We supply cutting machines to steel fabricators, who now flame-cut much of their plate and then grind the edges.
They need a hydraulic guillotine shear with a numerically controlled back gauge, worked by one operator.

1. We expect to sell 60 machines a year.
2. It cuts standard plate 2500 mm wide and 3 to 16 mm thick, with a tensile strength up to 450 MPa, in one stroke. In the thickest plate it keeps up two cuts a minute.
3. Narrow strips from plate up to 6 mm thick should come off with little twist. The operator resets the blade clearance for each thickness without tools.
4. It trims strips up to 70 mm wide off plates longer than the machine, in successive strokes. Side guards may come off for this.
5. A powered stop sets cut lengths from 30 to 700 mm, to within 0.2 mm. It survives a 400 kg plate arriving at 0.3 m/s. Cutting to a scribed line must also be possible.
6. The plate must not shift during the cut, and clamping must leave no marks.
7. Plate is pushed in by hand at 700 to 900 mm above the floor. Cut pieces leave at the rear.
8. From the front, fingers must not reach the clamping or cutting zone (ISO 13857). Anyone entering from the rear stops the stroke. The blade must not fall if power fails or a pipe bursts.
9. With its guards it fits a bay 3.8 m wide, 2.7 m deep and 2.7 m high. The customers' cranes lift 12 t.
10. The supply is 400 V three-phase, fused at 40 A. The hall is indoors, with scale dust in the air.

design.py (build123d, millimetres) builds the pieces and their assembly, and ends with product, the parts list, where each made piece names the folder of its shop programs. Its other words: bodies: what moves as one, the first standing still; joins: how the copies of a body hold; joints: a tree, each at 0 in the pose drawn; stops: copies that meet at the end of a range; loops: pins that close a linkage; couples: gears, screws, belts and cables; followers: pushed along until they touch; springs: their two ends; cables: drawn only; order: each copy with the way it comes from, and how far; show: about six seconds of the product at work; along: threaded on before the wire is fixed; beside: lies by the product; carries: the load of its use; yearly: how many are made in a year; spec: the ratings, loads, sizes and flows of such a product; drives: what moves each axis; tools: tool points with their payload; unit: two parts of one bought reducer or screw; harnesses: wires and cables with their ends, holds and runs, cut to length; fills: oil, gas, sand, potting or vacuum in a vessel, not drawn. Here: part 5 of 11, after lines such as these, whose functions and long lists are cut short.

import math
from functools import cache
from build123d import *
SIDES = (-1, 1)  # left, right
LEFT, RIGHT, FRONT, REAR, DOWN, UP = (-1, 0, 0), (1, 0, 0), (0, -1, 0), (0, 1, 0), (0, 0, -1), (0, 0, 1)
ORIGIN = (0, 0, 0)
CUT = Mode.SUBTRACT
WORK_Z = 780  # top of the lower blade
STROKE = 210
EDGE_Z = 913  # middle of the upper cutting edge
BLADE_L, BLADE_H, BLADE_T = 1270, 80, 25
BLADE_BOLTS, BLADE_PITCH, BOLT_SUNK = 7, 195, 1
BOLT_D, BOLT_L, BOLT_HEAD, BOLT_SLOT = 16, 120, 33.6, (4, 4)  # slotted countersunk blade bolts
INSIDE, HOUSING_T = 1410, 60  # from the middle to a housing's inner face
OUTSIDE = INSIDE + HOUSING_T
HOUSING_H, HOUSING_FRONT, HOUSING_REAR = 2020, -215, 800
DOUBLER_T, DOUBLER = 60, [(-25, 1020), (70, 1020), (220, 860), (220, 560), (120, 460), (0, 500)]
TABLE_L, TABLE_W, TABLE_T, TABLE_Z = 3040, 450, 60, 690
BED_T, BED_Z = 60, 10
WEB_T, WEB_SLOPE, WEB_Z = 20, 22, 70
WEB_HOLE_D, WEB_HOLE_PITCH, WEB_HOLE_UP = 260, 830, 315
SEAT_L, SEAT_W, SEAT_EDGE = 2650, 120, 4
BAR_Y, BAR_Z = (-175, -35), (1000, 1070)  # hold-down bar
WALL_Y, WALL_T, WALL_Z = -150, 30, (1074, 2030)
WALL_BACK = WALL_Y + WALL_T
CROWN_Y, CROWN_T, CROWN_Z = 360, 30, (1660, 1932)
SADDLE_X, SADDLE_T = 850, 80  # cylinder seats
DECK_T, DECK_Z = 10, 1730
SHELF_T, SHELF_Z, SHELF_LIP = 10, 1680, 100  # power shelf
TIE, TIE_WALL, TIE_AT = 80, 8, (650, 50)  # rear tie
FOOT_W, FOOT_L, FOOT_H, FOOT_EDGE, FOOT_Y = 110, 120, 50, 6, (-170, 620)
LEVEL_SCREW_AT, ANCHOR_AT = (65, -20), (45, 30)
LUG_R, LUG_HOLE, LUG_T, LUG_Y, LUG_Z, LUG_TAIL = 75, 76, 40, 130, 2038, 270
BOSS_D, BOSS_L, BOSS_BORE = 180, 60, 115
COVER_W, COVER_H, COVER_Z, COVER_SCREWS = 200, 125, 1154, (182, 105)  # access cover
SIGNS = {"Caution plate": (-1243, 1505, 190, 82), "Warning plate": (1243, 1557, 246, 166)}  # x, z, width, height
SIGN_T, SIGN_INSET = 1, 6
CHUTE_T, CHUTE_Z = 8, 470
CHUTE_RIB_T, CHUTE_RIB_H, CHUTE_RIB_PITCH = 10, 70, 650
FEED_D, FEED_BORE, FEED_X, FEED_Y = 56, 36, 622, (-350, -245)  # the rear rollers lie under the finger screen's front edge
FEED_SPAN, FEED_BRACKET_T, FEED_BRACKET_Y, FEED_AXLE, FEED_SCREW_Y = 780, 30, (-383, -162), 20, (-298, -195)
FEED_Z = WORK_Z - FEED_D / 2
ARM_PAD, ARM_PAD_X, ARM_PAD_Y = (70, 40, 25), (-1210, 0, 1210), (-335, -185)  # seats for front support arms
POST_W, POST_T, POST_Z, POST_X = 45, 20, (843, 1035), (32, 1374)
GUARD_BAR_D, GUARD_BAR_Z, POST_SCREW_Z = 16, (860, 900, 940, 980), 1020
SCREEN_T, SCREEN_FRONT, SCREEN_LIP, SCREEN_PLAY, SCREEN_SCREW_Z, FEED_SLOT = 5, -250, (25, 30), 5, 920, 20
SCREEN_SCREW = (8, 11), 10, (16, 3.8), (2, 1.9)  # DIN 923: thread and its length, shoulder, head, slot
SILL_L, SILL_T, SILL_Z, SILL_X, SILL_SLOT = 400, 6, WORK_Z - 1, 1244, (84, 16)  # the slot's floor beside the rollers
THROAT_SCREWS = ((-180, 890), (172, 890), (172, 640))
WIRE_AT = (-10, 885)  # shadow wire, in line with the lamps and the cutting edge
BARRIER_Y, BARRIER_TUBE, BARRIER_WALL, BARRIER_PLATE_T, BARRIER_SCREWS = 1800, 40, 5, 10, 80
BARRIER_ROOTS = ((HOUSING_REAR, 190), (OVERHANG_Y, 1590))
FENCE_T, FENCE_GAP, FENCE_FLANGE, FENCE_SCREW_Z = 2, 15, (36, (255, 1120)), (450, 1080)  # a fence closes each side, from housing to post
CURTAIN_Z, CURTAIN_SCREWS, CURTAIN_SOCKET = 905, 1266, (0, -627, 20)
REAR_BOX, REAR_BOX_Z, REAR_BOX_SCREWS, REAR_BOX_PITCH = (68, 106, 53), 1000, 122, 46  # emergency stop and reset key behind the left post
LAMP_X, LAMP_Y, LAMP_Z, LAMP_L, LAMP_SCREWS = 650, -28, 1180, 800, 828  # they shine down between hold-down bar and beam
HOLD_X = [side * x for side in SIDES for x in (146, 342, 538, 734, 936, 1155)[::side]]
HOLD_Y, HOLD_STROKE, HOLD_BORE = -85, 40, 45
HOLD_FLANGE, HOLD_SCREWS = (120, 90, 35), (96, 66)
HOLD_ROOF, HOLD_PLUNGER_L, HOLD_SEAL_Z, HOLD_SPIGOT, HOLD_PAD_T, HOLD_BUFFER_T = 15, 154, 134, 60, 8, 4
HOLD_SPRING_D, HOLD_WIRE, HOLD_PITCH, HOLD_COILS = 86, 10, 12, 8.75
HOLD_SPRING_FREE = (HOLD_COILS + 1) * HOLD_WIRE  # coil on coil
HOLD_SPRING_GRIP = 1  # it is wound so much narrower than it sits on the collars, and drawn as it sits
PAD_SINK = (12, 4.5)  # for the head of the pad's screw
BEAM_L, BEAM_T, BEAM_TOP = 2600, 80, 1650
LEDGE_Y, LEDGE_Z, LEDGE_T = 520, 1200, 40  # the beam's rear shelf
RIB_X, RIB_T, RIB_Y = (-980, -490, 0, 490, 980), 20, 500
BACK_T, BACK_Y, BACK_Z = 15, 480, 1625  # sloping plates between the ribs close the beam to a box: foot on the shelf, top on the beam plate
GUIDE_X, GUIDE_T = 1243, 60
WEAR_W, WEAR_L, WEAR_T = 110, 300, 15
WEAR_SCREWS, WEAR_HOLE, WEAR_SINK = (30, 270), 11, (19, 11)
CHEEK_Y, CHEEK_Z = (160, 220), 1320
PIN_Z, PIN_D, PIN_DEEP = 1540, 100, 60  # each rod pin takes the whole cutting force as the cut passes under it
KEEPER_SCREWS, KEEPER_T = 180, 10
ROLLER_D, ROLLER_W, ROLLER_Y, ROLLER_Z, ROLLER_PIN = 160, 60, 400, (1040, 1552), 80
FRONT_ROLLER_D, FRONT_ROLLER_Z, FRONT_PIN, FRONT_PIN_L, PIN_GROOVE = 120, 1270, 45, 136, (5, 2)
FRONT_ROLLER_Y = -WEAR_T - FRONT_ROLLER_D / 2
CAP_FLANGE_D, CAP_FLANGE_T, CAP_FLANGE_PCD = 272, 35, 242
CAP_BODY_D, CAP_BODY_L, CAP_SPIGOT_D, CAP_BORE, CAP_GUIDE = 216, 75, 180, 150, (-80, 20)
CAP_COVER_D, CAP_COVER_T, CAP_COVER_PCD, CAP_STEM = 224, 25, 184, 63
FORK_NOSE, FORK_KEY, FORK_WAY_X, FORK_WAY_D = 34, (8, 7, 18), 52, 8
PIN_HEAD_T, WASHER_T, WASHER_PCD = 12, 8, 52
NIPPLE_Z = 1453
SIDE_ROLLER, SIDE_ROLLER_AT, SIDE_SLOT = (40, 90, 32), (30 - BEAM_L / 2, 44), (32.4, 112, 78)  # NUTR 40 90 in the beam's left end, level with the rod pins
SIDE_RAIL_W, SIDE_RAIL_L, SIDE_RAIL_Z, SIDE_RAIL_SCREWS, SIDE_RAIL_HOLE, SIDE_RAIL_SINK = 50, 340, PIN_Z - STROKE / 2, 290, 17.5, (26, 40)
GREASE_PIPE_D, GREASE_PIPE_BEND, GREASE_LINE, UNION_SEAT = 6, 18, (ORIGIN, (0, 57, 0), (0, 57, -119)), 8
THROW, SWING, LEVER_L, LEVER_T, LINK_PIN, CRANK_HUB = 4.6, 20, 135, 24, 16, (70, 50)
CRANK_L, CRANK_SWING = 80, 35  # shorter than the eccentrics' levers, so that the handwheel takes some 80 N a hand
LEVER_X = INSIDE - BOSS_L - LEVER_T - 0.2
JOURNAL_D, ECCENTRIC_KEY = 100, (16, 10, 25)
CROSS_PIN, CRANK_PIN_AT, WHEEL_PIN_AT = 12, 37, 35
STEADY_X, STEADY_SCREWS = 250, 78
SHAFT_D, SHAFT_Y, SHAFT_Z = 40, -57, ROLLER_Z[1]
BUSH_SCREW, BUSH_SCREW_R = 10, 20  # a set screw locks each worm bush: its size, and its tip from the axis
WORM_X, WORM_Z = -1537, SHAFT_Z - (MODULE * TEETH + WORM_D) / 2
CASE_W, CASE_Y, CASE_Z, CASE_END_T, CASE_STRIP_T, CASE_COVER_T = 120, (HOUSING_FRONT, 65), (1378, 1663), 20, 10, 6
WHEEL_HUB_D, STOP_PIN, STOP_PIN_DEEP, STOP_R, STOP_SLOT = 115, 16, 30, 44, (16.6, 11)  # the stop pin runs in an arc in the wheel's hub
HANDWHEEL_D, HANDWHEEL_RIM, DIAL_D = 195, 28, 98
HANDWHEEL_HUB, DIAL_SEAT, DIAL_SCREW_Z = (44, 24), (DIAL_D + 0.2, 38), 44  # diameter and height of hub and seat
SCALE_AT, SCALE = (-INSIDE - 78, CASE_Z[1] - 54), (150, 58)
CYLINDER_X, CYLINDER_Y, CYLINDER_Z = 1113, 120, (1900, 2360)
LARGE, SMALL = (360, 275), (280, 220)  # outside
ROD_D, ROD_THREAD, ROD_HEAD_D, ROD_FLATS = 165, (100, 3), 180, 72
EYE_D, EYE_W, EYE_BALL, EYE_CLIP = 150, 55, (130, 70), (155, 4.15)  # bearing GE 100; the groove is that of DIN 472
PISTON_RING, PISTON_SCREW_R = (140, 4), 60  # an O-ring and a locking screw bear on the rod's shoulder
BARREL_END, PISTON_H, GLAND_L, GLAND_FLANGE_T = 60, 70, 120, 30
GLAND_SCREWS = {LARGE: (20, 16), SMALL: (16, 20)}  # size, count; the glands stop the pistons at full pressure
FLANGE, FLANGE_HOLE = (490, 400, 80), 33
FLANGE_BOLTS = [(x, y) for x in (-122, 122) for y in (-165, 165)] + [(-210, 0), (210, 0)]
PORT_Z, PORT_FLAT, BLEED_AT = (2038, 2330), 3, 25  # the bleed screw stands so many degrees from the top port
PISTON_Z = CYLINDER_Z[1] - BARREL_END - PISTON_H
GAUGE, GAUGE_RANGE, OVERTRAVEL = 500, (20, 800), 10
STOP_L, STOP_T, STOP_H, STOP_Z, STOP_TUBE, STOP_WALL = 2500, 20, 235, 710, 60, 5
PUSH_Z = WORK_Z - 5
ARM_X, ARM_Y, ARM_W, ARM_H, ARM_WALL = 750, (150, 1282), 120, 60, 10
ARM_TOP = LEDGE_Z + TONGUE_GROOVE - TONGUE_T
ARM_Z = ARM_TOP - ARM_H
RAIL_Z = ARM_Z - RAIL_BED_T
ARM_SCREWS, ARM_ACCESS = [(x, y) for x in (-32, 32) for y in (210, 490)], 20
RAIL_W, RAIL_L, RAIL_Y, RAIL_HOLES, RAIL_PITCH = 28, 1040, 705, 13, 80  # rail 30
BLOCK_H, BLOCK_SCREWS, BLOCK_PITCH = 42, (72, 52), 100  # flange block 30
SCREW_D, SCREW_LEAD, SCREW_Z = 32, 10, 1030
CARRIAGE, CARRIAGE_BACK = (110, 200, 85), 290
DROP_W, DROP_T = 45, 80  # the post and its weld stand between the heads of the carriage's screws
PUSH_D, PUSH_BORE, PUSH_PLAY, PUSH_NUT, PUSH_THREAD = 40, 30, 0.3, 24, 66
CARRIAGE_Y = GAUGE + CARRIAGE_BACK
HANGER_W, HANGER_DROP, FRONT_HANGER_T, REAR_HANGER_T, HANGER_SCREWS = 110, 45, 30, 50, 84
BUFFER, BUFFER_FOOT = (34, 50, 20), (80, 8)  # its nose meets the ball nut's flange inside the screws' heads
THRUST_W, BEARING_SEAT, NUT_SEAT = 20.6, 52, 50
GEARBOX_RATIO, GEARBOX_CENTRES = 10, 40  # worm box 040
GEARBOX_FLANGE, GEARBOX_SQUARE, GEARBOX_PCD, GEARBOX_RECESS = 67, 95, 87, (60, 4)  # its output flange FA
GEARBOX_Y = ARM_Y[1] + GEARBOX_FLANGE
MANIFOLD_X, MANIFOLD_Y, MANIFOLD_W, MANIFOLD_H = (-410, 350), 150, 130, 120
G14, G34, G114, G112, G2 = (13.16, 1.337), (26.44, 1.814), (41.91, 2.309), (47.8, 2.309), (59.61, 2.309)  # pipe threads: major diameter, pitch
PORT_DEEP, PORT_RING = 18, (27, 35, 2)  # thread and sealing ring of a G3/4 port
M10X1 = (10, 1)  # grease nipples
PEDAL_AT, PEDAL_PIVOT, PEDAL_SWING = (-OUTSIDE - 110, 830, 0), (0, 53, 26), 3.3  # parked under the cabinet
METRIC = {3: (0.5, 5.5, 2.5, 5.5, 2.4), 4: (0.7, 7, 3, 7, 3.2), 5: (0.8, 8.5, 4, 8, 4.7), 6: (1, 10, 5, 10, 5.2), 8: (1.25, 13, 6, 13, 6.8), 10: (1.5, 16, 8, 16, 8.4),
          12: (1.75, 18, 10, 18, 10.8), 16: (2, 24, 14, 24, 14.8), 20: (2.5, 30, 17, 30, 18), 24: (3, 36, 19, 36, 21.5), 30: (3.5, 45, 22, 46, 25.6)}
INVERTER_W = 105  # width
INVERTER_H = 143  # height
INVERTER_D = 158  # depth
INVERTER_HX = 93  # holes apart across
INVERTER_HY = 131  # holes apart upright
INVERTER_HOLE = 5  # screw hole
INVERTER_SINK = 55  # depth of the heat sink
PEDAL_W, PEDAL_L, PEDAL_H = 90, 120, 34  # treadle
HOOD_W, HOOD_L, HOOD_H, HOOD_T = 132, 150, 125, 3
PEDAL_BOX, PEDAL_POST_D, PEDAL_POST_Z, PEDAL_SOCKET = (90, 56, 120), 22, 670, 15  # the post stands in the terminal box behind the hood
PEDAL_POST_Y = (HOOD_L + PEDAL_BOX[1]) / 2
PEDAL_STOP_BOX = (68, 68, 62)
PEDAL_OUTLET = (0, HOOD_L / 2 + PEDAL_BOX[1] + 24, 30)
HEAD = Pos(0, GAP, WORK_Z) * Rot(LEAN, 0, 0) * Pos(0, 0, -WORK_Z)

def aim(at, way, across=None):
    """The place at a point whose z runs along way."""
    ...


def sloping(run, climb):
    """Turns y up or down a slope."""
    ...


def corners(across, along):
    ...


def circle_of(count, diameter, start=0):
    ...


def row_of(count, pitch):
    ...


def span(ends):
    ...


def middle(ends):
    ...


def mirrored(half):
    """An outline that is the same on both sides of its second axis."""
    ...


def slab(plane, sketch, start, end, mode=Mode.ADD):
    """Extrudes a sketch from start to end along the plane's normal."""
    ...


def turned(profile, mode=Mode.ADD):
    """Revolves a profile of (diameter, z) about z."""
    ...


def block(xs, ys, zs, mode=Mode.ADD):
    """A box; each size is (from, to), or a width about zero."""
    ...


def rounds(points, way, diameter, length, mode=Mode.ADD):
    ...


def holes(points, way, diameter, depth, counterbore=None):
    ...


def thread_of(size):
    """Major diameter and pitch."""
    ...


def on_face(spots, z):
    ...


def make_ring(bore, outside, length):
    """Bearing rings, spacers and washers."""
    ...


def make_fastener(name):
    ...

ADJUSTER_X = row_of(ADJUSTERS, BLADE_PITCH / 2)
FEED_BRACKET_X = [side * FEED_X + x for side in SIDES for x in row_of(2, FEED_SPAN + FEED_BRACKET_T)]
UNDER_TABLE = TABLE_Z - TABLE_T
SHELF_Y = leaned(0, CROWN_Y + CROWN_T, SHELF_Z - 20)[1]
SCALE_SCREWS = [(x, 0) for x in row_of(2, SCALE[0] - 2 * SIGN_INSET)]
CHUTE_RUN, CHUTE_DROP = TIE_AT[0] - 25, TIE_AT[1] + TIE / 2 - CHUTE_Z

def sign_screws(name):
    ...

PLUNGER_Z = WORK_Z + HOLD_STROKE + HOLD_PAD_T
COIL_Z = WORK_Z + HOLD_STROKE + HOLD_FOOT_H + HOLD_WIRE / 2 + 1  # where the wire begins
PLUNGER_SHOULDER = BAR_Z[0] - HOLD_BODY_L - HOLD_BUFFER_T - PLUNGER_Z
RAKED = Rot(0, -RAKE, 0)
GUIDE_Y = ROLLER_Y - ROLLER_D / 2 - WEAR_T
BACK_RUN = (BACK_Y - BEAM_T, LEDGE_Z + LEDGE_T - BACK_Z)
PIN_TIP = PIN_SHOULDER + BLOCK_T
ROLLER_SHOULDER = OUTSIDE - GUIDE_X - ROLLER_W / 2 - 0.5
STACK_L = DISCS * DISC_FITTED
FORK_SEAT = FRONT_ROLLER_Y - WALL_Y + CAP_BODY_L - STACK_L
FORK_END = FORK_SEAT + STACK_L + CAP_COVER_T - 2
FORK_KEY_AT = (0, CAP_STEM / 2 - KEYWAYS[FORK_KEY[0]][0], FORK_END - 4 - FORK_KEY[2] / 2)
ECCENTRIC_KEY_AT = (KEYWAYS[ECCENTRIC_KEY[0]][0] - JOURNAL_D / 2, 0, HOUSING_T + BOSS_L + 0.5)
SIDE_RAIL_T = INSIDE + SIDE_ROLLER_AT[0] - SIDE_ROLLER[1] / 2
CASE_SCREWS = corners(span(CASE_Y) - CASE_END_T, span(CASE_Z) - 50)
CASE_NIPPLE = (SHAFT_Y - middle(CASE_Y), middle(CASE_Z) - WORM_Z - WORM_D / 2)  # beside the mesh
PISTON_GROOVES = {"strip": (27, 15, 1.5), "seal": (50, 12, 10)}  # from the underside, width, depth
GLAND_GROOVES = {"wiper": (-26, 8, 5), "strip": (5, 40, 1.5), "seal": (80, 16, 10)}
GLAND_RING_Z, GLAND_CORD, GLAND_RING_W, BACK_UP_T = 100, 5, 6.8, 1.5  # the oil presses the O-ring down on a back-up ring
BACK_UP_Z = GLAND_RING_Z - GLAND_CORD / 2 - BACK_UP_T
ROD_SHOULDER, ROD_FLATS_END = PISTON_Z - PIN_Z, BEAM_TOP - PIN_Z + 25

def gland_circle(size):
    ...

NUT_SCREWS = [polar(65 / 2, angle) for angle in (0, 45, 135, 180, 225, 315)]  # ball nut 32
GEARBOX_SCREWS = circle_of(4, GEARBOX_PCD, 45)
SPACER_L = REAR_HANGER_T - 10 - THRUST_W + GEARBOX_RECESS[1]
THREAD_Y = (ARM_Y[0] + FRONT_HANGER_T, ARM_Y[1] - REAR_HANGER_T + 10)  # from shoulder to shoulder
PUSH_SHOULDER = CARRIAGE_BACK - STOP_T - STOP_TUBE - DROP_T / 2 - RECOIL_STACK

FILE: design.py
def make_inverter_sink():
    with BuildPart() as sink:
        Box(INVERTER_W, INVERTER_H, 3, align=(Align.CENTER, Align.CENTER, Align.MIN))  # back plate
        Box(INVERTER_W, INVERTER_H - 5 * INVERTER_HOLE, INVERTER_SINK, align=(Align.CENTER, Align.CENTER, Align.MIN))
        with Locations((0, 0, 5)):
            with GridLocations(INVERTER_W / 8, 1, 7, 1):
                Box(INVERTER_W / 14, INVERTER_H, INVERTER_SINK - 9, align=(Align.CENTER, Align.CENTER, Align.MIN), mode=Mode.SUBTRACT)  # air ways between the fins
        with GridLocations(INVERTER_HX, INVERTER_HY, 2, 2):
            Cylinder(INVERTER_HOLE / 2, 20, mode=Mode.SUBTRACT)
    return sink.part


def make_inverter_housing():
    high = INVERTER_H - 5 * INVERTER_HOLE
    with BuildPart() as housing:
        with Locations((0, 0, INVERTER_SINK)):
            Box(INVERTER_W, high, INVERTER_D - INVERTER_SINK - 2, align=(Align.CENTER, Align.CENTER, Align.MIN))
        fillet(housing.edges().filter_by(Axis.Y).group_by(Axis.Z)[-1], 4)
        with Locations((0, high / 2, (INVERTER_SINK + INVERTER_D) / 2), (0, -high / 2, (INVERTER_SINK + INVERTER_D) / 2)):
            with GridLocations(INVERTER_W / 8, 1, 6, 1):
                Box(INVERTER_W / 20, 4, (INVERTER_D - INVERTER_SINK) * 0.5, mode=Mode.SUBTRACT)  # vents
        with Locations((0, high * 0.22, INVERTER_D - 2)):
            Box(70, 52, 2, align=(Align.CENTER, Align.CENTER, Align.MIN))  # keypad
        with Locations((0, high * 0.32, INVERTER_D)):
            Box(50, 12, 1.5, mode=Mode.SUBTRACT)  # display
        with Locations((0, -high * 0.2, INVERTER_D - 2)):
            Box(INVERTER_W * 0.9, 1, 2, mode=Mode.SUBTRACT)  # terminal cover's edge
    return housing.part


def make_pedal_base():
    """Hood, switch housing and terminal box; the foot goes in from the front."""
    _, hinge, pin_z = PEDAL_PIVOT
    with BuildPart() as base:
        slab(Plane.XZ, mirrored([(HOOD_W / 2, 0), (HOOD_W / 2, HOOD_H, 18)]), -HOOD_L / 2, HOOD_L / 2)
        slab(Plane.XZ, mirrored([(HOOD_W / 2 - HOOD_T, HOOD_T), (HOOD_W / 2 - HOOD_T, HOOD_H - HOOD_T, 18 - HOOD_T)]), HOOD_T - HOOD_L / 2, HOOD_L / 2, CUT)
        block(PEDAL_W - 7, (5 - PEDAL_L / 2, PEDAL_L / 2 - 3), (0, PEDAL_H - 11))
        block(PEDAL_W - 16, (hinge - 3.5, hinge + 3.5), (0, pin_z + 3.2))
        rounds([((1 - PEDAL_W) / 2, hinge, pin_z)], RIGHT, 4, PEDAL_W - 1)
        with BuildSketch():
            with Locations((0, PEDAL_POST_Y)):
                RectangleRounded(*PEDAL_BOX[:2], 6)
        extrude(amount=PEDAL_BOX[2])
        holes([(0, PEDAL_POST_Y, PEDAL_BOX[2])], DOWN, PEDAL_POST_D, PEDAL_SOCKET)
        rounds([PEDAL_OUTLET], FRONT, 20, 24)  # cable gland
    return base.part


def make_pedal_post():
    return make_ring(PEDAL_POST_D - 4, PEDAL_POST_D, PEDAL_POST_Z - PEDAL_BOX[2] + 2 * PEDAL_SOCKET)


def make_pedal_stop_box():
    """With the collar in which its mushroom slides."""
    width, length, height = PEDAL_STOP_BOX
    with BuildPart() as box:
        block(width, length, (0, height))
        fillet(box.edges(), 6)
        turned([(0, height), (29.5, height), (29.5, height + 11), (23, height + 11), (23, height + 3), (0, height + 3)])
        holes([ORIGIN], UP, PEDAL_POST_D, PEDAL_SOCKET)
    return box.part


def make_pedal_treadle():
    up = (Align.CENTER, Align.CENTER, Align.MIN)
    with BuildPart() as pedal:
        with Locations((0, 0, PEDAL_H - 15)):
            Box(PEDAL_W, PEDAL_L, 14, align=up)
            fillet(pedal.edges().filter_by(Axis.Z), 5)
            fillet(pedal.edges().group_by(Axis.Z)[-1], 2)
            with Locations((0, 2.5, 0)):
                Box(PEDAL_W - 5, PEDAL_L, 11, align=up, mode=Mode.SUBTRACT)  # hollow below, open at the back
        with Locations(*[(0, k * PEDAL_L / 12 - PEDAL_L / 8, PEDAL_H - 1.5) for k in range(-3, 4)]):
            Box(PEDAL_W - 14, 2.5, 1.5, align=up)  # grip ribs
        with Locations(Location((0, PEDAL_L / 2 - 7, PEDAL_H - 8), (0, 90, 0))):
            Cylinder(2.1, PEDAL_W + 1, mode=Mode.SUBTRACT)
    return pedal.part


# ======== The pieces and where their copies stand; left before right

PIECES, PLACES = {}, {}
MILD, SHEET, C45, ALLOY, HARD = "mild steel S235", "steel DC01", "steel C45", "alloy steel 42CrMo4", "bearing steel 100Cr6"
BRONZE, IRON, ALUMINIUM, PU = "bronze CuSn12", "ductile iron", "aluminium 5052-H32", "rubber PU"
PAINT, SLATE, DARK, YELLOW, BRIGHT, BLACK = "#d9dadb paint", "#5d6678 paint", "#34373f paint", "#f2d00f paint", "steel", "blackened steel"


def made(name, material, finish, places, **more):
    PIECES[name] = {"folder": name.lower().replace(" ", "_"), "material": material, "finish": finish, **more}
    PLACES[name] = places


def bought(name, unit, material, finish, grams, places, **more):
    PIECES[name] = {"bought": unit, "material": material, "finish": finish, "grams": grams, **more}
    PLACES[name] = places


def standard(name, size, places, finish=BLACK):
    PIECES[name] = {"bought": size, "finish": finish}
    PLACES[name] = places


def further(name, places):
    """More copies of a piece that is listed already."""
    PLACES[name] = PLACES[name] + places


def thread(size, points, way, length, male=False):
    diameter, pitch = thread_of(size)
    return [{"male": male, "d": diameter, "pitch": pitch, "from": at, "to": tuple(Vector(at) + Vector(way) * length)} for at in points]


def upon(names, *places):
    """Places given in the coordinates of other pieces, for each of their copies."""
    return [frame * place for name in ([names] if isinstance(names, str) else names) for frame in PLACES[name] for place in places or [Pos()]]


def heads(spots, z, way=UP):
    return [aim((x, y, z), way) for x, y in spots]


def nipples(name, places):
    bought(name, "grease nipple M10x1, DIN 71412 A, straight", "brass", "brass", 6, places, threads=thread(M10X1, [ORIGIN], DOWN, 5.5, True))


def copies(name, shape=None):
    shape = shape or make_fastener(PIECES[name]["bought"])
    return [place * shape for place in PLACES[name]]


# ---- Frame
made("Left housing", MILD, PAINT, [Pos(-INSIDE - HOUSING_T / 2, 0, 0)])
made("Right housing", MILD, PAINT, [Pos(INSIDE + HOUSING_T / 2, 0, 0)])
made("Throat doubler", MILD, PAINT, [Pos(side * (INSIDE - DOUBLER_T / 2), 0, 0) for side in SIDES])
made("Bed plate", MILD, PAINT, [Pos(0, 0, BED_Z)])
made("Table", MILD, PAINT, [Pos(0, 0, TABLE_Z)])
made("Web", MILD, PAINT, [Pos(0, -BED_T, WEB_Z) * Rot(90 + WEB_SLOPE, 0, 0)])
made("Gusset", MILD, PAINT, [Pos(x, -BED_T, UNDER_TABLE) for x in row_of(2, WEB_HOLE_PITCH)])
made("Blade seat", MILD, PAINT, [Pos(0, 0, WORK_Z)])
made("Hold down bar", MILD, PAINT, [Pos(0, HOLD_Y, BAR_Z[0])])
made("Gallery plug", MILD, BRIGHT, upon("Hold down bar", *[aim((side * (INSIDE - 3), 0, span(BAR_Z) / 2), (-side, 0, 0)) for side in SIDES]))
made("Front wall", MILD, PAINT, [HEAD * aim((0, WALL_Y, WALL_Z[0]), FRONT)])
made("Crown plate", MILD, PAINT, [HEAD * Pos(0, CROWN_Y, CROWN_Z[0])])
made("Left cylinder seat", MILD, PAINT, [HEAD * Pos(-CYLINDER_X, CYLINDER_Y, CROWN_Z[1])])
made("Right cylinder seat", MILD, PAINT, [HEAD * Pos(CYLINDER_X, CYLINDER_Y, CROWN_Z[1])])
made("Seat cheek", MILD, PAINT, [HEAD * Pos(side * (SADDLE_X - CROWN_T / 2), WALL_BACK, DECK_Z) for side in SIDES])
made("Deck", MILD, PAINT, [HEAD * Pos(0, MANIFOLD_Y, DECK_Z)])
made("Power shelf", MILD, PAINT, [Pos(0, SHELF_Y, SHELF_Z)])
made("Rear tie", MILD, PAINT, [Pos(0, *TIE_AT)])
made("Left foot", MILD, PAINT, [Pos(-OUTSIDE, y, 0) for y in FOOT_Y])
made("Right foot", MILD, PAINT, [Pos(OUTSIDE, y, 0) for y in FOOT_Y])
standard("Levelling screw", "ISO4026 M20x70", [Pos(side * (OUTSIDE + LEVEL_SCREW_AT[0]), y + LEVEL_SCREW_AT[1], 70) for side in SIDES for y in FOOT_Y])
made("Lifting lug", MILD, PAINT, [aim((side * (OUTSIDE + LUG_R), LUG_Y, LUG_Z), (0, -side, 0), (side, 0, 0)) for side in SIDES])
for boss, boss_z in zip(("Roller boss", "Eccentric boss"), ROLLER_Z):
    made(boss, MILD, PAINT, [HEAD * aim((side * INSIDE, ROLLER_Y, boss_z), (-side, 0, 0)) for side in SIDES])
made("Chute rib", MILD, PAINT, [Pos(x, 0, CHUTE_Z) for x in row_of(4, CHUTE_RIB_PITCH)])
made("Chute", MILD, PAINT, [Pos(0, 0, CHUTE_Z) * sloping(CHUTE_RUN, CHUTE_DROP)])
made("Access cover", MILD, PAINT, [HEAD * aim((0, WALL_Y, COVER_Z), FRONT)])
standard("Cover plate screw", "ISO7380 M6x12", upon("Access cover", *heads(corners(*COVER_SCREWS), 3)))
for sign, (sign_x, sign_z, *_) in SIGNS.items():
    made(sign, ALUMINIUM, "aluminium", [HEAD * aim((sign_x, WALL_Y, sign_z), FRONT)])
standard("Sign screw", "ISO7380 M3x6", [place for sign in SIGNS for place in upon(sign, *heads(sign_screws(sign), SIGN_T))], "zinc steel")

# ---- Lower blades, table and guards
def blade_bolts(blade):
    bought(f"{blade} bolt", f"slotted countersunk screw M{BOLT_D}x{BOLT_L}, 8.8", "alloy steel", BLACK, 205,
           upon(blade, *[Pos(x, 0, -BOLT_SUNK) for x in row_of(BLADE_BOLTS, BLADE_PITCH)]), threads=thread(BOLT_D, [(0, 0, -BOLT_L)], UP, BOLT_L / 2, True))


made("Lower blade", "tool steel D2", BRIGHT, [aim((side * BLADE_L / 2, 0, WORK_Z - BLADE_H / 2), REAR) for side in SIDES], folder="blade")
blade_bolts("Lower blade")
standard("Lower blade washer", "ISO7089 M16", upon("Lower blade bolt", aim((0, 0, BOLT_SUNK + 22 - SEAT_W), DOWN)), "zinc steel")
standard("Lower blade nut", "ISO4032 M16", upon("Lower blade washer", Pos(0, 0, 3)), "zinc steel")
standard("Blade adjuster", "ISO4026 M24x120", [aim((x, -BLADE_T - 120, WORK_Z - BLADE_H / 2), FRONT) for x in ADJUSTER_X])
standard("Adjuster nut", "ISO4032 M24", [aim((x, -SEAT_W, WORK_Z - BLADE_H / 2), FRONT) for x in ADJUSTER_X])
made("Feed bracket", MILD, BRIGHT, [Pos(x, 0, FEED_Z) for x in FEED_BRACKET_X])
standard("Bracket screw", "ISO4762 M12x80", upon("Feed bracket", *[Pos(0, y, 0) for y in FEED_SCREW_Y]))
made("Feed roller", MILD, BRIGHT, [aim((side * FEED_X, y, FEED_Z), RIGHT) for side in SIDES for y in FEED_Y])
made("Feed axle", C45, BRIGHT, upon("Feed roller", Pos(0, 0, -FEED_SPAN / 2 - FEED_BRACKET_T)))
standard("Feed bearing outer", "BEARING 6004", upon("Feed roller", *[aim((0, 0, side * (FEED_SPAN / 2 - 13.1)), (0, 0, side)) for side in SIDES]), BRIGHT)
standard("Feed bearing inner", "BEARING 6004", upon("Feed bearing outer"), BRIGHT)
bought("Feed shim", "shim DIN 988, 20 x 28 x 1", "steel", BRIGHT, 2.4, upon("Feed bearing inner", Pos(0, 0, 12)))
standard("Axle screw", "ISO4026 M8x16", upon("Feed bracket", *[Pos(0, y, FEED_AXLE / 2 + 16) for y in FEED_Y]))
made("Arm pad", MILD, PAINT, [Pos(x, y, TABLE_Z) for x in ARM_PAD_X for y in ARM_PAD_Y])
standard("Arm stud", "ISO4026 M12x90", upon("Arm pad", Pos(0, 0, 90)))
made("Left guard post", MILD, DARK, [Pos(x, BAR_Y[0] - POST_T / 2, POST_Z[0]) for x in (-POST_X[1], POST_X[0])])
made("Right guard post", MILD, DARK, [Pos(x, BAR_Y[0] - POST_T / 2, POST_Z[0]) for x in (-POST_X[0], POST_X[1])])
made("Guard bar", "structural steel S355", YELLOW, [aim((side * middle(POST_X), BAR_Y[0] - POST_T / 2, z), RIGHT) for side in SIDES for z in GUARD_BAR_Z])
standard("Guard screw", "ISO4762 M10x25", upon(["Left guard post", "Right guard post"], aim((0, 11 - POST_T / 2, POST_SCREW_Z - POST_Z[0]), FRONT)))
made("Finger screen", "PC", "clear", [Pos()])
bought("Screen screw", f"slotted pan head shoulder screw DIN 923 M8, shoulder 10 x {SCREEN_T}", "steel", BLACK, 13,
       [aim((side * x, BAR_Y[0], SCREEN_SCREW_Z), REAR) for side in SIDES for x in POST_X], threads=thread(8, [ORIGIN], DOWN, SCREEN_SCREW[0][1], True))
made("Feed sill", MILD, PAINT, [Pos(x, 0, SILL_Z) for x in row_of(3, SILL_X)])
made("Throat guard", SHEET, SLATE, [aim((side * (OUTSIDE + 1), 0, WORK_Z), RIGHT) for side in SIDES])
further("Cover plate screw", [aim((side * (OUTSIDE + 2), y, z), (side, 0, 0)) for side in SIDES for y, z in THROAT_SCREWS])
standard("Wire screw", "ISO4762 M6x20", [aim((side * (INSIDE - DOUBLER_T - 10), *WIRE_AT), (-side, 0, 0)) for side in SIDES])
standard("Wire nut", "ISO4032 M6", upon("Wire screw", Pos(0, 0, -10)), "zinc steel")
bought("Line lamp", "LED machine lamp 24 V 12 W, 800 long", "aluminium", "white plastic", 650, [HEAD * aim((side * LAMP_X, LAMP_Y, LAMP_Z), DOWN) for side in SIDES])
made("Lamp arm", MILD, PAINT, upon("Line lamp", *[aim((x, 0, 2), DOWN) for x in row_of(2, LAMP_SCREWS)]))
standard("Lamp screw", "ISO7380 M6x12", upon("Lamp arm", Pos(0, 0, 2)))
made("Barrier plate", MILD, YELLOW, [aim((side * (INSIDE + HOUSING_T / 2), y, z), REAR) for side in SIDES for y, z in BARRIER_ROOTS])
made("Lower barrier arm", MILD, YELLOW, upon("Barrier plate", Pos(0, 0, BARRIER_PLATE_T))[::2])
made("Upper barrier arm", MILD, YELLOW, upon("Barrier plate", Pos(0, 0, BARRIER_PLATE_T))[1::2])
made("Barrier post", MILD, YELLOW, [aim((side * (INSIDE + HOUSING_T / 2), BARRIER_Y, 0), UP, (-side, 0, 0)) for side in SIDES])
standard("Barrier screw", "ISO4762 M10x25", upon("Barrier plate", *[Pos(0, y, BARRIER_PLATE_T) for y in row_of(2, BARRIER_SCREWS)]))
FENCES = ["Left fence", "Right fence"]
for fence, side in zip(FENCES, SIDES):
    made(fence, SHEET, YELLOW, [Pos(side * (INSIDE + HOUSING_T / 2), 0, 0)])
standard("Fence screw", "ISO4017 M8x16", upon(FENCES, *[aim((0, HOUSING_REAR + FENCE_T, z), REAR) for z in FENCE_SCREW_Z]))
bought("Light curtain", "safety light curtain, sender or receiver, 1200 high, resolution 30, restart interlock, 24 V", "aluminium", YELLOW, 1300,
       upon("Barrier post", aim((BARRIER_TUBE / 2, 0, CURTAIN_Z), RIGHT)))
standard("Curtain screw", "ISO7380 M5x10", upon("Light curtain", *[Pos(0, y, 3) for y in row_of(2, CURTAIN_SCREWS)]))
REAR_STATION = "control station IP65 with an emergency stop, 2 NC, and a spring-return key switch, 1 NO"
bought("Rear stop box", REAR_STATION, "PC", "yellow plastic", 230, [aim((-INSIDE - HOUSING_T / 2, BARRIER_Y + BARRIER_TUBE / 2, REAR_BOX_Z), REAR, LEFT)])
bought("Rear mushroom", REAR_STATION, "PA6", "red plastic", 12, upon("Rear stop box", Pos(0, REAR_BOX_PITCH / 2, REAR_BOX[2] + 3)))
bought("Rear reset key", REAR_STATION, "zinc", "chrome", 25, upon("Rear stop box", Pos(0, -REAR_BOX_PITCH / 2, REAR_BOX[2] + 3)))
standard("Rear box screw", "ISO7380 M5x10", upon("Rear stop box", *[Pos(0, y, 3) for y in row_of(2, REAR_BOX_SCREWS)]))

# ---- Hold-downs
made("Hold down body", C45, PAINT, [Pos(x, HOLD_Y, BAR_Z[0]) for x in HOLD_X])
made("Hold down plunger", C45, BLACK, [Pos(x, HOLD_Y, PLUNGER_Z) for x in HOLD_X])
made("Hold down pad", "PA6 cast", "black plastic", upon("Hold down plunger", Pos(0, 0, -HOLD_PAD_T)))
standard("Pad screw", "ISO7380 M6x12", upon("Hold down pad", aim((0, 0, PAD_SINK[1]), DOWN)))
made("Hold down buffer", PU, "black rubber", upon("Hold down plunger", Pos(0, 0, PLUNGER_SHOULDER)))
bought("Hold down spring", f"tension spring for shear hold-downs, wire {HOLD_WIRE}, outside {HOLD_SPRING_D - HOLD_SPRING_GRIP}, {HOLD_SPRING_FREE} free, plain ends for screw-in plugs",
       "spring steel", BLACK, 1290, [Pos(x, HOLD_Y, COIL_Z) for x in HOLD_X])
bought("Hold down seal", "piston seal 45 x 38 x 6, polyurethane, 400 bar", PU, "blue rubber", 3, upon("Hold down plunger", Pos(0, 0, HOLD_SEAL_Z)))
standard("Hold down O ring", "ORING 14x2.5", upon("Hold down body", Pos(0, 0, -0.95)), "black rubber")
standard("Hold down screw", "ISO4762 M12x55", upon("Hold down body", *heads(corners(*HOLD_SCREWS), -HOLD_FLANGE[2], DOWN)))

# ---- Blade beam
made("Beam plate", MILD, PAINT, [HEAD * Pos(0, 0, EDGE_Z)])
made("Beam shelf", MILD, PAINT, [HEAD * Pos(0, BEAM_T, LEDGE_Z)])
made("Beam rib", MILD, PAINT, upon("Beam shelf", *[Pos(x, 0, LEDGE_T) for x in RIB_X]))
made("Beam brace", MILD, PAINT, upon("Beam shelf", *[Pos(x, 0, 0) for x in RIB_X]))
made("Beam back", MILD, PAINT, [HEAD * Pos(middle(bay), BEAM_T, BACK_Z) * sloping(*BACK_RUN) for bay in zip(RIB_X, RIB_X[1:])])
made("Guide plate", MILD, PAINT, [HEAD * Pos(side * GUIDE_X, BEAM_T, ROLLER_Z[0]) for side in SIDES])
made("Left pin cheek", MILD, PAINT, [HEAD * Pos(-CYLINDER_X, CHEEK_Y[1], PIN_Z)])
made("Right pin cheek", MILD, PAINT, [HEAD * Pos(CYLINDER_X, CHEEK_Y[1], PIN_Z)])
made("Wear plate", HARD, BRIGHT, [HEAD * aim((side * GUIDE_X, y, z + STROKE / 2), way)
                                  for y, z, way in ((0, FRONT_ROLLER_Z, FRONT), *((GUIDE_Y, z, REAR) for z in ROLLER_Z)) for side in SIDES])
standard("Wear plate screw", "ISO4762 M10x20", upon("Wear plate", *heads(corners(*WEAR_SCREWS), WEAR_T - 11)))
made("Upper blade", "tool steel D2", BRIGHT, upon("Beam plate", *[RAKED * aim((side * BLADE_L / 2, 0, BLADE_H / 2), FRONT) for side in SIDES]), folder="blade")
blade_bolts("Upper blade")
standard("Upper blade washer", "ISO7089 M16", upon("Upper blade bolt", aim((0, 0, BOLT_SUNK - BEAM_T), DOWN)), "zinc steel")
standard("Upper blade nut", "ISO4032 M16", upon("Upper blade washer", Pos(0, 0, 3)), "zinc steel")
further("Upper blade nut", upon("Upper blade nut", Pos(0, 0, METRIC[16][4])))  # lock nuts
made("Rod pin", ALLOY, BRIGHT, [HEAD * aim((side * CYLINDER_X, CYLINDER_Y, PIN_Z), REAR) for side in SIDES])
made("Pin block", "bronze CuAl10", "bronze", [HEAD * aim((side * CYLINDER_X, y - 0.2, PIN_Z), FRONT) for side in SIDES for y in (BEAM_T, CHEEK_Y[1])])
made("Pin keeper", MILD, PAINT, upon(["Left pin cheek", "Right pin cheek"], aim(ORIGIN, REAR)))
standard("Keeper screw", "ISO4762 M12x30", upon("Pin keeper", *[Pos(0, y, KEEPER_T) for y in row_of(2, KEEPER_SCREWS)]))
EYE = "spherical plain bearing GE 100, 100 x 150 x 70"
bought("Eye race", EYE, HARD, BLACK, 2200, upon("Rod pin"))
bought("Eye ball", EYE, HARD, BLACK, 2250, upon("Eye race"))
nipples("Pin nipple", upon("Rod pin", Pos(0, 0, PIN_TIP)))

# ---- Guide rollers
LOWER_AXES, UPPER_AXES = ([HEAD * aim((side * OUTSIDE, ROLLER_Y, z), (-side, 0, 0), DOWN) for side in SIDES] for z in ROLLER_Z)
ROLLER_SEATS = [axis * Pos(throw, 0, ROLLER_SHOULDER + 0.5) for pair in zip(LOWER_AXES, UPPER_AXES) for axis, throw in zip(pair, (0, THROW))]
made("Lower pin", ALLOY, BRIGHT, LOWER_AXES)
made("Eccentric", ALLOY, BRIGHT, UPPER_AXES)
made("Eccentric bush", BRONZE, "bronze", upon("Eccentric", Pos(0, 0, PIN_HEAD_T)))
made("Rear roller", HARD, BRIGHT, ROLLER_SEATS)
made("Rear roller bush", BRONZE, "bronze", ROLLER_SEATS)
made("Roller washer", C45, BLACK, upon("Rear roller", Pos(0, 0, ROLLER_W + 0.5)))
standard("Roller screw", "ISO4762 M10x25", upon("Roller washer", *heads(circle_of(3, WASHER_PCD), WASHER_T)))
nipples("Roller nipple", upon("Roller washer"))
nipples("Gear nipple", upon("Eccentric boss", aim((BOSS_D / 2, 0, BOSS_L / 2), RIGHT)))
standard("Boss screw", "ISO4026 M12x30", upon("Roller boss", aim((BOSS_BORE / 2 + 30, 0, BOSS_L / 2), RIGHT)))
made("Spring housing", C45, PAINT, [HEAD * aim((side * GUIDE_X, WALL_Y, FRONT_ROLLER_Z), FRONT) for side in SIDES])
standard("Housing screw", "ISO4762 M12x50", upon("Spring housing", *heads(circle_of(6, CAP_FLANGE_PCD, 30), CAP_FLANGE_T - 13)), "zinc steel")
made("Spring cover", C45, PAINT, upon("Spring housing", Pos(0, 0, CAP_BODY_L)))
standard("Cover screw", "ISO4762 M16x45", upon("Spring cover", *heads(circle_of(6, CAP_COVER_PCD), CAP_COVER_T - 16)), "zinc steel")
made("Roller fork", C45, PAINT, upon("Spring housing", Pos(0, 0, WALL_Y - FRONT_ROLLER_Y)))
made("Front roller", HARD, BRIGHT, upon("Roller fork", aim((-ROLLER_W / 2, 0, 0), RIGHT)))
made("Front roller bush", BRONZE, "bronze", upon("Front roller"))
made("Front pin", ALLOY, BRIGHT, upon("Roller fork", aim((-FRONT_PIN_L / 2, 0, 0), RIGHT)))
bought("Disc spring stack", "8 disc springs DIN 2093 B, 125 x 64 x 5, in series, 68 free", "spring steel", BLACK, 2840, upon("Spring cover", Pos(0, 0, -STACK_L)))
bought("Fork key", "parallel key DIN6885 A 8 x 7 x 18, steel C45", C45, BRIGHT, 7, upon("Roller fork", aim(FORK_KEY_AT, REAR, UP)))
bought("Fork nipple", "flush grease nipple 10 x 12, drive-in", "steel", BLACK, 5, upon("Roller fork", Pos(0, 0, FORK_END)))
bought("Fork plug", "taper screw plug DIN906 M10x1, steel, hexagon socket 5", "steel", BLACK, 4, upon("Roller fork", Pos(FORK_WAY_X, 0, FORK_SEAT - 0.5)),
       threads=thread(M10X1, [ORIGIN], DOWN, 8, True))
nipples("Wall nipple", [HEAD * aim((side * GUIDE_X, WALL_Y, NIPPLE_Z), FRONT) for side in SIDES])
bought("Grease union", "straight cutting-ring union M10x1 for tube 6", "brass", "brass", 18, upon("Wall nipple", aim((0, 0, -WALL_T), DOWN)),
       threads=thread(M10X1, [ORIGIN], DOWN, 8, True))
made("Grease pipe", "copper", "copper", [HEAD * Pos(side * GUIDE_X, WALL_BACK + UNION_SEAT, NIPPLE_Z) for side in SIDES])
YOKE_ROLLER = "yoke track roller bearing NUTR 40 90, 40 x 90 x 32, sealed, 66 kN"
bought("Side roller inner", YOKE_ROLLER, HARD, BRIGHT, 330, [HEAD * aim((*SIDE_ROLLER_AT, PIN_Z), REAR)])
bought("Side roller outer", YOKE_ROLLER, HARD, BRIGHT, 830, upon("Side roller inner"))
standard("Side roller pin", f"ISO2338 {SIDE_ROLLER[0]}x{BEAM_T}", [HEAD * aim((SIDE_ROLLER_AT[0], BEAM_T, PIN_Z), FRONT)], BRIGHT)
made("Side rail", C45, BRIGHT, [HEAD * aim((-INSIDE, SIDE_ROLLER_AT[1], SIDE_RAIL_Z), RIGHT)])
standard("Side rail screw", "ISO4762 M16x80", upon("Side rail", *[Pos(0, y, SIDE_RAIL_T - SIDE_RAIL_SINK[1]) for y in row_of(2, SIDE_RAIL_SCREWS)]))

# ---- Blade gap gear
CRANKS = [HEAD * aim((side * LEVER_X, SHAFT_Y, SHAFT_Z), (side, 0, 0), DOWN) for side in SIDES]
LINK_X, LINK_FRONT, LINK_REAR = LEVER_X + 37.3, (SHAFT_Y, SHAFT_Z - CRANK_L), (ROLLER_Y, SHAFT_Z - LEVER_L)
LINK_WAY = (Vector(0, *LINK_REAR) - Vector(0, *LINK_FRONT)).normalized()
made("Case end", MILD, PAINT, [HEAD * Pos(WORM_X, middle(CASE_Y) + y, WORM_Z) for y in row_of(2, span(CASE_Y) - CASE_END_T)])
made("Case strip", MILD, PAINT, [HEAD * Pos(-OUTSIDE - CASE_W / 2, middle(CASE_Y), middle(CASE_Z) + z) for z in row_of(2, span(CASE_Z) - CASE_STRIP_T)])
made("Case cover", MILD, PAINT, [HEAD * aim((-OUTSIDE - CASE_W, middle(CASE_Y), middle(CASE_Z)), LEFT)])
standard("Case screw", "ISO7380 M6x16", upon("Case cover", *heads(CASE_SCREWS, CASE_COVER_T)), "zinc steel")
further("Gear nipple", upon("Case cover", Pos(*CASE_NIPPLE, CASE_COVER_T)))
made("Gap scale", ALUMINIUM, "aluminium", [HEAD * aim((SCALE_AT[0], HOUSING_FRONT, SCALE_AT[1]), FRONT)])
further("Sign screw", upon("Gap scale", *heads(SCALE_SCREWS, SIGN_T)))
made("Worm", C45, BRIGHT, [HEAD * aim((WORM_X, SHAFT_Y, WORM_Z), FRONT)])
made("Worm bush", BRONZE, "bronze", upon("Case end", aim((0, CASE_END_T / 2, 0), FRONT)))
standard("Bush screw", "ISO4026 M10x20", upon("Case end", aim((-BUSH_SCREW_R - 20, 0, 0), LEFT)))
made("Worm wheel", BRONZE, "bronze", [HEAD * aim((WORM_X, SHAFT_Y, SHAFT_Z), RIGHT)])
standard("Wheel pin", f"ISO2338 {CROSS_PIN}x100", upon("Worm wheel", aim((-50, 0, WHEEL_PIN_AT), RIGHT)), BRIGHT)
standard("Stop pin", f"ISO2338 {STOP_PIN}x40", [HEAD * aim((STOP_PIN_DEEP - OUTSIDE, SHAFT_Y, SHAFT_Z + STOP_R), LEFT)], BRIGHT)
made("Cross shaft", C45, BRIGHT, [HEAD * aim((0, SHAFT_Y, SHAFT_Z), RIGHT)])
nipples("Shaft nipple", upon("Cross shaft", Pos(0, 0, OUTSIDE)))
made("Shaft steady", MILD, PAINT, [HEAD * aim((STEADY_X, SHAFT_Y, SHAFT_Z), RIGHT)])

standard("Steady screw", "ISO4762 M12x80", upon("Shaft steady", *[aim((0, y, HOUSING_T / 2), RIGHT) for y in row_of(2, STEADY_SCREWS)]))
made("Shaft bush", BRONZE, "bronze", [HEAD * aim((side * INSIDE, SHAFT_Y, SHAFT_Z), (side, 0, 0)) for side in SIDES] + upon("Shaft steady"))
made("Crank lever", C45, BLACK, CRANKS)
standard("Crank pin", "ISO2338 12x70", upon("Crank lever", aim((0, -CRANK_HUB[0] / 2, CRANK_PIN_AT), REAR)), BRIGHT)
made("Eccentric lever", C45, BLACK, [HEAD * aim((x, ROLLER_Y, SHAFT_Z), RIGHT, DOWN) for x in (-LEVER_X - LEVER_T, LEVER_X)])
bought("Eccentric key", "parallel key DIN6885 B 16 x 10 x 25, steel C45", C45, BRIGHT, 31, upon("Eccentric", aim(ECCENTRIC_KEY_AT, LEFT, UP) * Pos(ECCENTRIC_KEY[2] / 2, 0, 0)))
standard("Lever screw", "ISO4026 M10x20", upon("Eccentric lever", aim((ECCENTRIC_KEY_AT[0] - ECCENTRIC_KEY[1] - 20, 0, LEVER_T / 2), LEFT)))
made("Link eye", C45, BLACK, [HEAD * aim((side * LINK_X, *end), RIGHT, tuple(way)) for side in SIDES for end, way in ((LINK_FRONT, LINK_WAY), (LINK_REAR, -LINK_WAY))])
standard("Link rod", "ROD M16x380", [eye * aim((41, 0, 0), LEFT) for eye in PLACES["Link eye"][1::2]], "zinc steel")
standard("Link nut", "ISO4032 M16", upon("Link eye", aim((70, 0, 0), RIGHT)), "zinc steel")
bought("Link screw", "shoulder screw ISO 7379 16 x 25, M12", "alloy steel", BLACK, 95,
       [HEAD * aim((side * (LEVER_X - 0.2), *end), (-side, 0, 0)) for side in SIDES for end in (LINK_FRONT, LINK_REAR)], threads=thread(12, [(0, 0, -25)], DOWN, 18, True))
HANDWHEEL, DIAL = "dished handwheel 195, steel hub, bore 20, folding handle", "gravity position indicator 98, two hands"
bought("Handwheel", HANDWHEEL, "bakelite", "#2b2d36 plastic", 750, upon("Worm", Pos(0, 0, SHAFT_Y - CASE_Y[0] + 8)),
       threads=thread(5, [(0, -DIAL_SEAT[0] / 2, DIAL_SCREW_Z)], FRONT, 18))
bought("Handwheel hub", HANDWHEEL, "steel", BLACK, 290, upon("Handwheel"))
standard("Handwheel pin", "ISO2338 6x40", upon("Handwheel", aim((-20, 0, HANDWHEEL_HUB[1] / 2), RIGHT)), BRIGHT)
bought("Gap dial", DIAL, "PA6", "white plastic", 260, upon("Handwheel", Pos(0, 0, DIAL_SEAT[1])))
standard("Dial screw", "ISO4026 M5x16", upon("Handwheel", aim((0, -DIAL_D / 2 - 16, DIAL_SCREW_Z), FRONT)))
bought("Dial hands", DIAL, "aluminium", "red paint", 1, upon("Gap dial", Pos(0, 0, 26)))

# ---- Cylinders
made("Piston rod", C45, "chrome", [HEAD * Pos(side * CYLINDER_X, CYLINDER_Y, PIN_Z) for side in SIDES],
     threads=thread(ROD_THREAD, [(0, 0, ROD_SHOULDER + 8)], UP, PISTON_H - 10, True))
bought("Eye clip", "bore circlip DIN 472 150 x 4, groove 155 x 4.15", "spring steel", BLACK, 120, upon("Piston rod", aim((0, EYE_W / 2, 0), REAR)))
for which, size, side in (("Large", LARGE, -1), ("Small", SMALL, 1)):
    barrel, bore = f"{which} barrel", size[1]
    made(barrel, C45, PAINT, [HEAD * Pos(side * CYLINDER_X, CYLINDER_Y, CYLINDER_Z[0])], inside=BRIGHT,
         threads=thread(G34, [(0, size[0] / 2 - PORT_FLAT, z - CYLINDER_Z[0]) for z in PORT_Z], FRONT, PORT_DEEP))
    made(f"{which} flange", MILD, PAINT, upon(barrel, Pos(0, 0, CROWN_Z[1] - CYLINDER_Z[0])))
    made(f"{which} piston", IRON, "cast iron", upon(barrel, Pos(0, 0, PISTON_Z - CYLINDER_Z[0])), threads=thread(ROD_THREAD, [ORIGIN], UP, PISTON_H))
    made(f"{which} gland", IRON, PAINT, upon(barrel))
    bought(f"{which} piston seal", f"piston seal {bore} x {bore - 20} x 12, double acting", PU, "blue rubber", 110, upon(f"{which} piston", Pos(0, 0, PISTON_GROOVES["seal"][0])))
    bought(f"{which} piston strip", f"guide band 15 x 1.5 for bore {bore}", "PTFE", "brown plastic", 45, upon(f"{which} piston", Pos(0, 0, PISTON_GROOVES["strip"][0])), flexible=True)
    standard(f"{which} gland O ring", f"ORING {bore - 9}x{GLAND_CORD}", upon(barrel, Pos(0, 0, GLAND_RING_Z)), "black rubber")
    bought(f"{which} back up ring", f"split back-up ring {bore - 8} x {bore} x {BACK_UP_T}", "PTFE", "white plastic", 10, upon(barrel, Pos(0, 0, BACK_UP_Z)), flexible=True)
    standard(f"{which} gland screw", f"ISO4762 M{GLAND_SCREWS[size][0]}x60", upon(barrel, *heads(gland_circle(size), -GLAND_FLANGE_T, DOWN)))
GLANDS = ["Large gland", "Small gland"]
bought("Rod seal", "hydraulic rod seal 165 x 185 x 16, polyurethane", PU, "blue rubber", 130, upon(GLANDS, Pos(0, 0, GLAND_GROOVES["seal"][0])))
bought("Rod strip", "guide band 40 x 1.5 for rod 165", "PTFE", "brown plastic", 80, upon(GLANDS, Pos(0, 0, GLAND_GROOVES["strip"][0])), flexible=True)
bought("Rod wiper", "rod wiper 165 x 175 x 8", PU, "blue rubber", 25, upon(GLANDS, Pos(0, 0, GLAND_GROOVES["wiper"][0])))
standard("Cylinder bolt", "ISO4762 M30x140", upon(["Large flange", "Small flange"], *heads(FLANGE_BOLTS, FLANGE[2])))
standard("Piston O ring", "ORING {}x{}".format(*PISTON_RING), upon("Piston rod", Pos(0, 0, ROD_SHOULDER + 0.4 * PISTON_RING[1])), "black rubber")
standard("Piston screw", "ISO4026 M10x20", upon("Piston rod", Pos(0, PISTON_SCREW_R, ROD_SHOULDER + 20)))
bought("Bleed ring", "flat sealing ring DIN 7603 10 x 14 x 1, copper, for M10", "copper", "copper", 0.7,
       [barrel * Rot(0, 0, BLEED_AT) * aim((0, size[0] / 2 - PORT_FLAT, PORT_Z[1] - CYLINDER_Z[0]), REAR) for barrel, size in zip(upon(["Large barrel", "Small barrel"]), (LARGE, SMALL))])
bought("Bleed screw", "bleed plug M10x1 with collar, hexagon socket 5", "steel", "zinc steel", 7, upon("Bleed ring", Pos(0, 0, 1)), threads=thread(M10X1, [ORIGIN], DOWN, 8, True))

# ---- Back gauge
RAIL, BALL_SCREW = f"profile rail 30, {RAIL_L} long, with two flanged carriages", "ball screw and nut 32 x 10, thread 1064 long, 47.1 kN"
THRUST, GAUGE_MOTOR = "double row angular contact bearing 3205, 25 x 52 x 20.6", "IEC induction motor 71 B14, 0.55 kW, 2800 rpm, 230/400 V"
GEARBOX = "worm gearbox 040, ratio 10, bore 18, output flange FA, double-ended worm, 40 N m"
made("Gauge arm", MILD, PAINT, [HEAD * Pos(side * ARM_X, ARM_Y[0], ARM_Z) for side in SIDES])
made("Arm cap", MILD, PAINT, upon("Gauge arm", aim((0, span(ARM_Y), ARM_H / 2), REAR)))
made("Arm tongue", MILD, PAINT, upon("Gauge arm", Pos(0, 0, ARM_H)))
made("Rail bed", MILD, PAINT, upon("Gauge arm"))
standard("Arm screw", "ISO4762 M12x50", [HEAD * aim((side * ARM_X + x, y, ARM_TOP - ARM_WALL), DOWN) for side in SIDES for x, y in ARM_SCREWS])
bought("Gauge rail", RAIL, "bearing steel", BRIGHT, 4650, [HEAD * aim((side * ARM_X, RAIL_Y, RAIL_Z), DOWN) for side in SIDES])
standard("Rail screw", "ISO4762 M8x25", upon("Gauge rail", *[Pos(0, y, 14) for y in row_of(RAIL_HOLES, RAIL_PITCH)]))
bought("Rail block", RAIL, "bearing steel", BRIGHT, 1160, upon("Gauge rail", *[Pos(0, RAIL_Y - CARRIAGE_Y - y, 0) for y in row_of(2, BLOCK_PITCH)]),
       threads=thread(10, on_face(corners(*BLOCK_SCREWS), BLOCK_H), DOWN, 16))
made("Carriage", MILD, SLATE, [HEAD * Pos(side * ARM_X, CARRIAGE_Y, SCREW_Z) for side in SIDES])
standard("Carriage screw", "ISO4762 M10x100", upon("Rail block", *heads(corners(*BLOCK_SCREWS), BLOCK_H + CARRIAGE[2])))
made("Drop post", MILD, SLATE, upon("Carriage", Pos(0, 0, PUSH_Z - SCREW_Z)))
made("Stop bar", MILD, "#77777d paint", [HEAD * Pos(0, GAUGE, STOP_Z)])
made("Stop tube", MILD, "#77777d paint", [HEAD * Pos(0, GAUGE + STOP_T + STOP_TUBE / 2, PUSH_Z)])
made("Push rod", MILD, BRIGHT, upon("Stop tube", *[aim((side * ARM_X, STOP_TUBE / 2, 0), REAR) for side in SIDES]))
bought("Recoil spring stack", "12 disc springs DIN 2093, 60 x 30.5 x 2.5, in series, 51.6 free", "spring steel", BLACK, 495, upon("Push rod", Pos(0, 0, PUSH_SHOULDER)))
standard("Push nut", f"ISO4032 M{PUSH_NUT}", [HEAD * aim((side * ARM_X, CARRIAGE_Y + DROP_T / 2 + k * METRIC[PUSH_NUT][4], PUSH_Z), REAR) for k in range(2) for side in SIDES])
made("Front hanger", MILD, PAINT, [HEAD * Pos(side * ARM_X, ARM_Y[0], SCREW_Z) for side in SIDES])
made("Rear hanger", MILD, PAINT, [HEAD * Pos(side * ARM_X, ARM_Y[1] - REAR_HANGER_T, SCREW_Z) for side in SIDES])
standard("Hanger screw", "ISO4762 M10x120", upon(["Front hanger", "Rear hanger"], *[aim((x, 15, RAIL_Z - SCREW_Z - 108), DOWN) for x in row_of(2, HANGER_SCREWS)]))
bought("Ball screw", BALL_SCREW, "bearing steel", BRIGHT, 6620, [HEAD * aim((side * ARM_X, THREAD_Y[1], SCREW_Z), REAR) for side in SIDES],
       threads=thread((25, 1.5), [(0, 0, THRUST_W - 1)], UP, 12, True))
bought("Ball nut", BALL_SCREW, "bearing steel", BRIGHT, 935, upon("Carriage", aim((0, CARRIAGE[1] / 2, 0), REAR)))
standard("Nut screw", "ISO4762 M8x25", upon("Ball nut", *heads(NUT_SCREWS, 12)))
bought("Gauge buffer", "stepped buffer ring {} x {} x {}, foot {} x {}".format(*BUFFER, *BUFFER_FOOT), PU, "yellow rubber", 53,
       upon("Front hanger", aim((0, FRONT_HANGER_T, 0), REAR)) + upon("Rear hanger", aim(ORIGIN, FRONT)))
standard("Tail bearing outer", "BEARING 6205", upon("Ball screw", Pos(0, 0, -span(THREAD_Y) - 17)), BRIGHT)
standard("Tail bearing inner", "BEARING 6205", upon("Tail bearing outer"), BRIGHT)
bought("Thrust bearing outer", THRUST, "bearing steel", BRIGHT, 120, upon("Ball screw"))
bought("Thrust bearing inner", THRUST, "bearing steel", BRIGHT, 60, upon("Ball screw"))
bought("Bearing nut", "lock nut KM 5, M25 x 1.5", "steel", BLACK, 25, upon("Ball screw", Pos(0, 0, THRUST_W)), threads=thread((25, 1.5), [ORIGIN], UP, 7))
made("Bearing spacer", C45, BRIGHT, upon("Bearing nut", aim((0, 0, SPACER_L), DOWN)))
bought("Left gearbox", GEARBOX, "aluminium", "aluminium", 1600, [HEAD * Pos(-ARM_X, GEARBOX_Y, SCREW_Z)])
bought("Right gearbox", GEARBOX, "aluminium", "aluminium", 1500, [HEAD * Pos(ARM_X, GEARBOX_Y, SCREW_Z)],
       threads=thread(4, [(70, y, GEARBOX_CENTRES) for y in row_of(2, 46)], LEFT, 10))
GEARBOXES = ["Left gearbox", "Right gearbox"]
bought("Gearbox sleeve", GEARBOX, "cast iron", BRIGHT, 500, upon(GEARBOXES, aim((0, -39, 0), REAR)))
bought("Left gearbox worm", GEARBOX, "steel", BRIGHT, 300, upon("Left gearbox", aim((0, 0, GEARBOX_CENTRES), RIGHT)))
bought("Right gearbox worm", GEARBOX, "steel", BRIGHT, 300, upon("Right gearbox", aim((0, 0, GEARBOX_CENTRES), LEFT)))
standard("Gearbox screw", "ISO4017 M8x16", upon(GEARBOXES, *[aim((x, 7 - GEARBOX_FLANGE, z), REAR) for x, z in GEARBOX_SCREWS]))
made("Tie shaft", MILD, BRIGHT, [HEAD * aim((0, GEARBOX_Y, SCREW_Z + GEARBOX_CENTRES), RIGHT)])
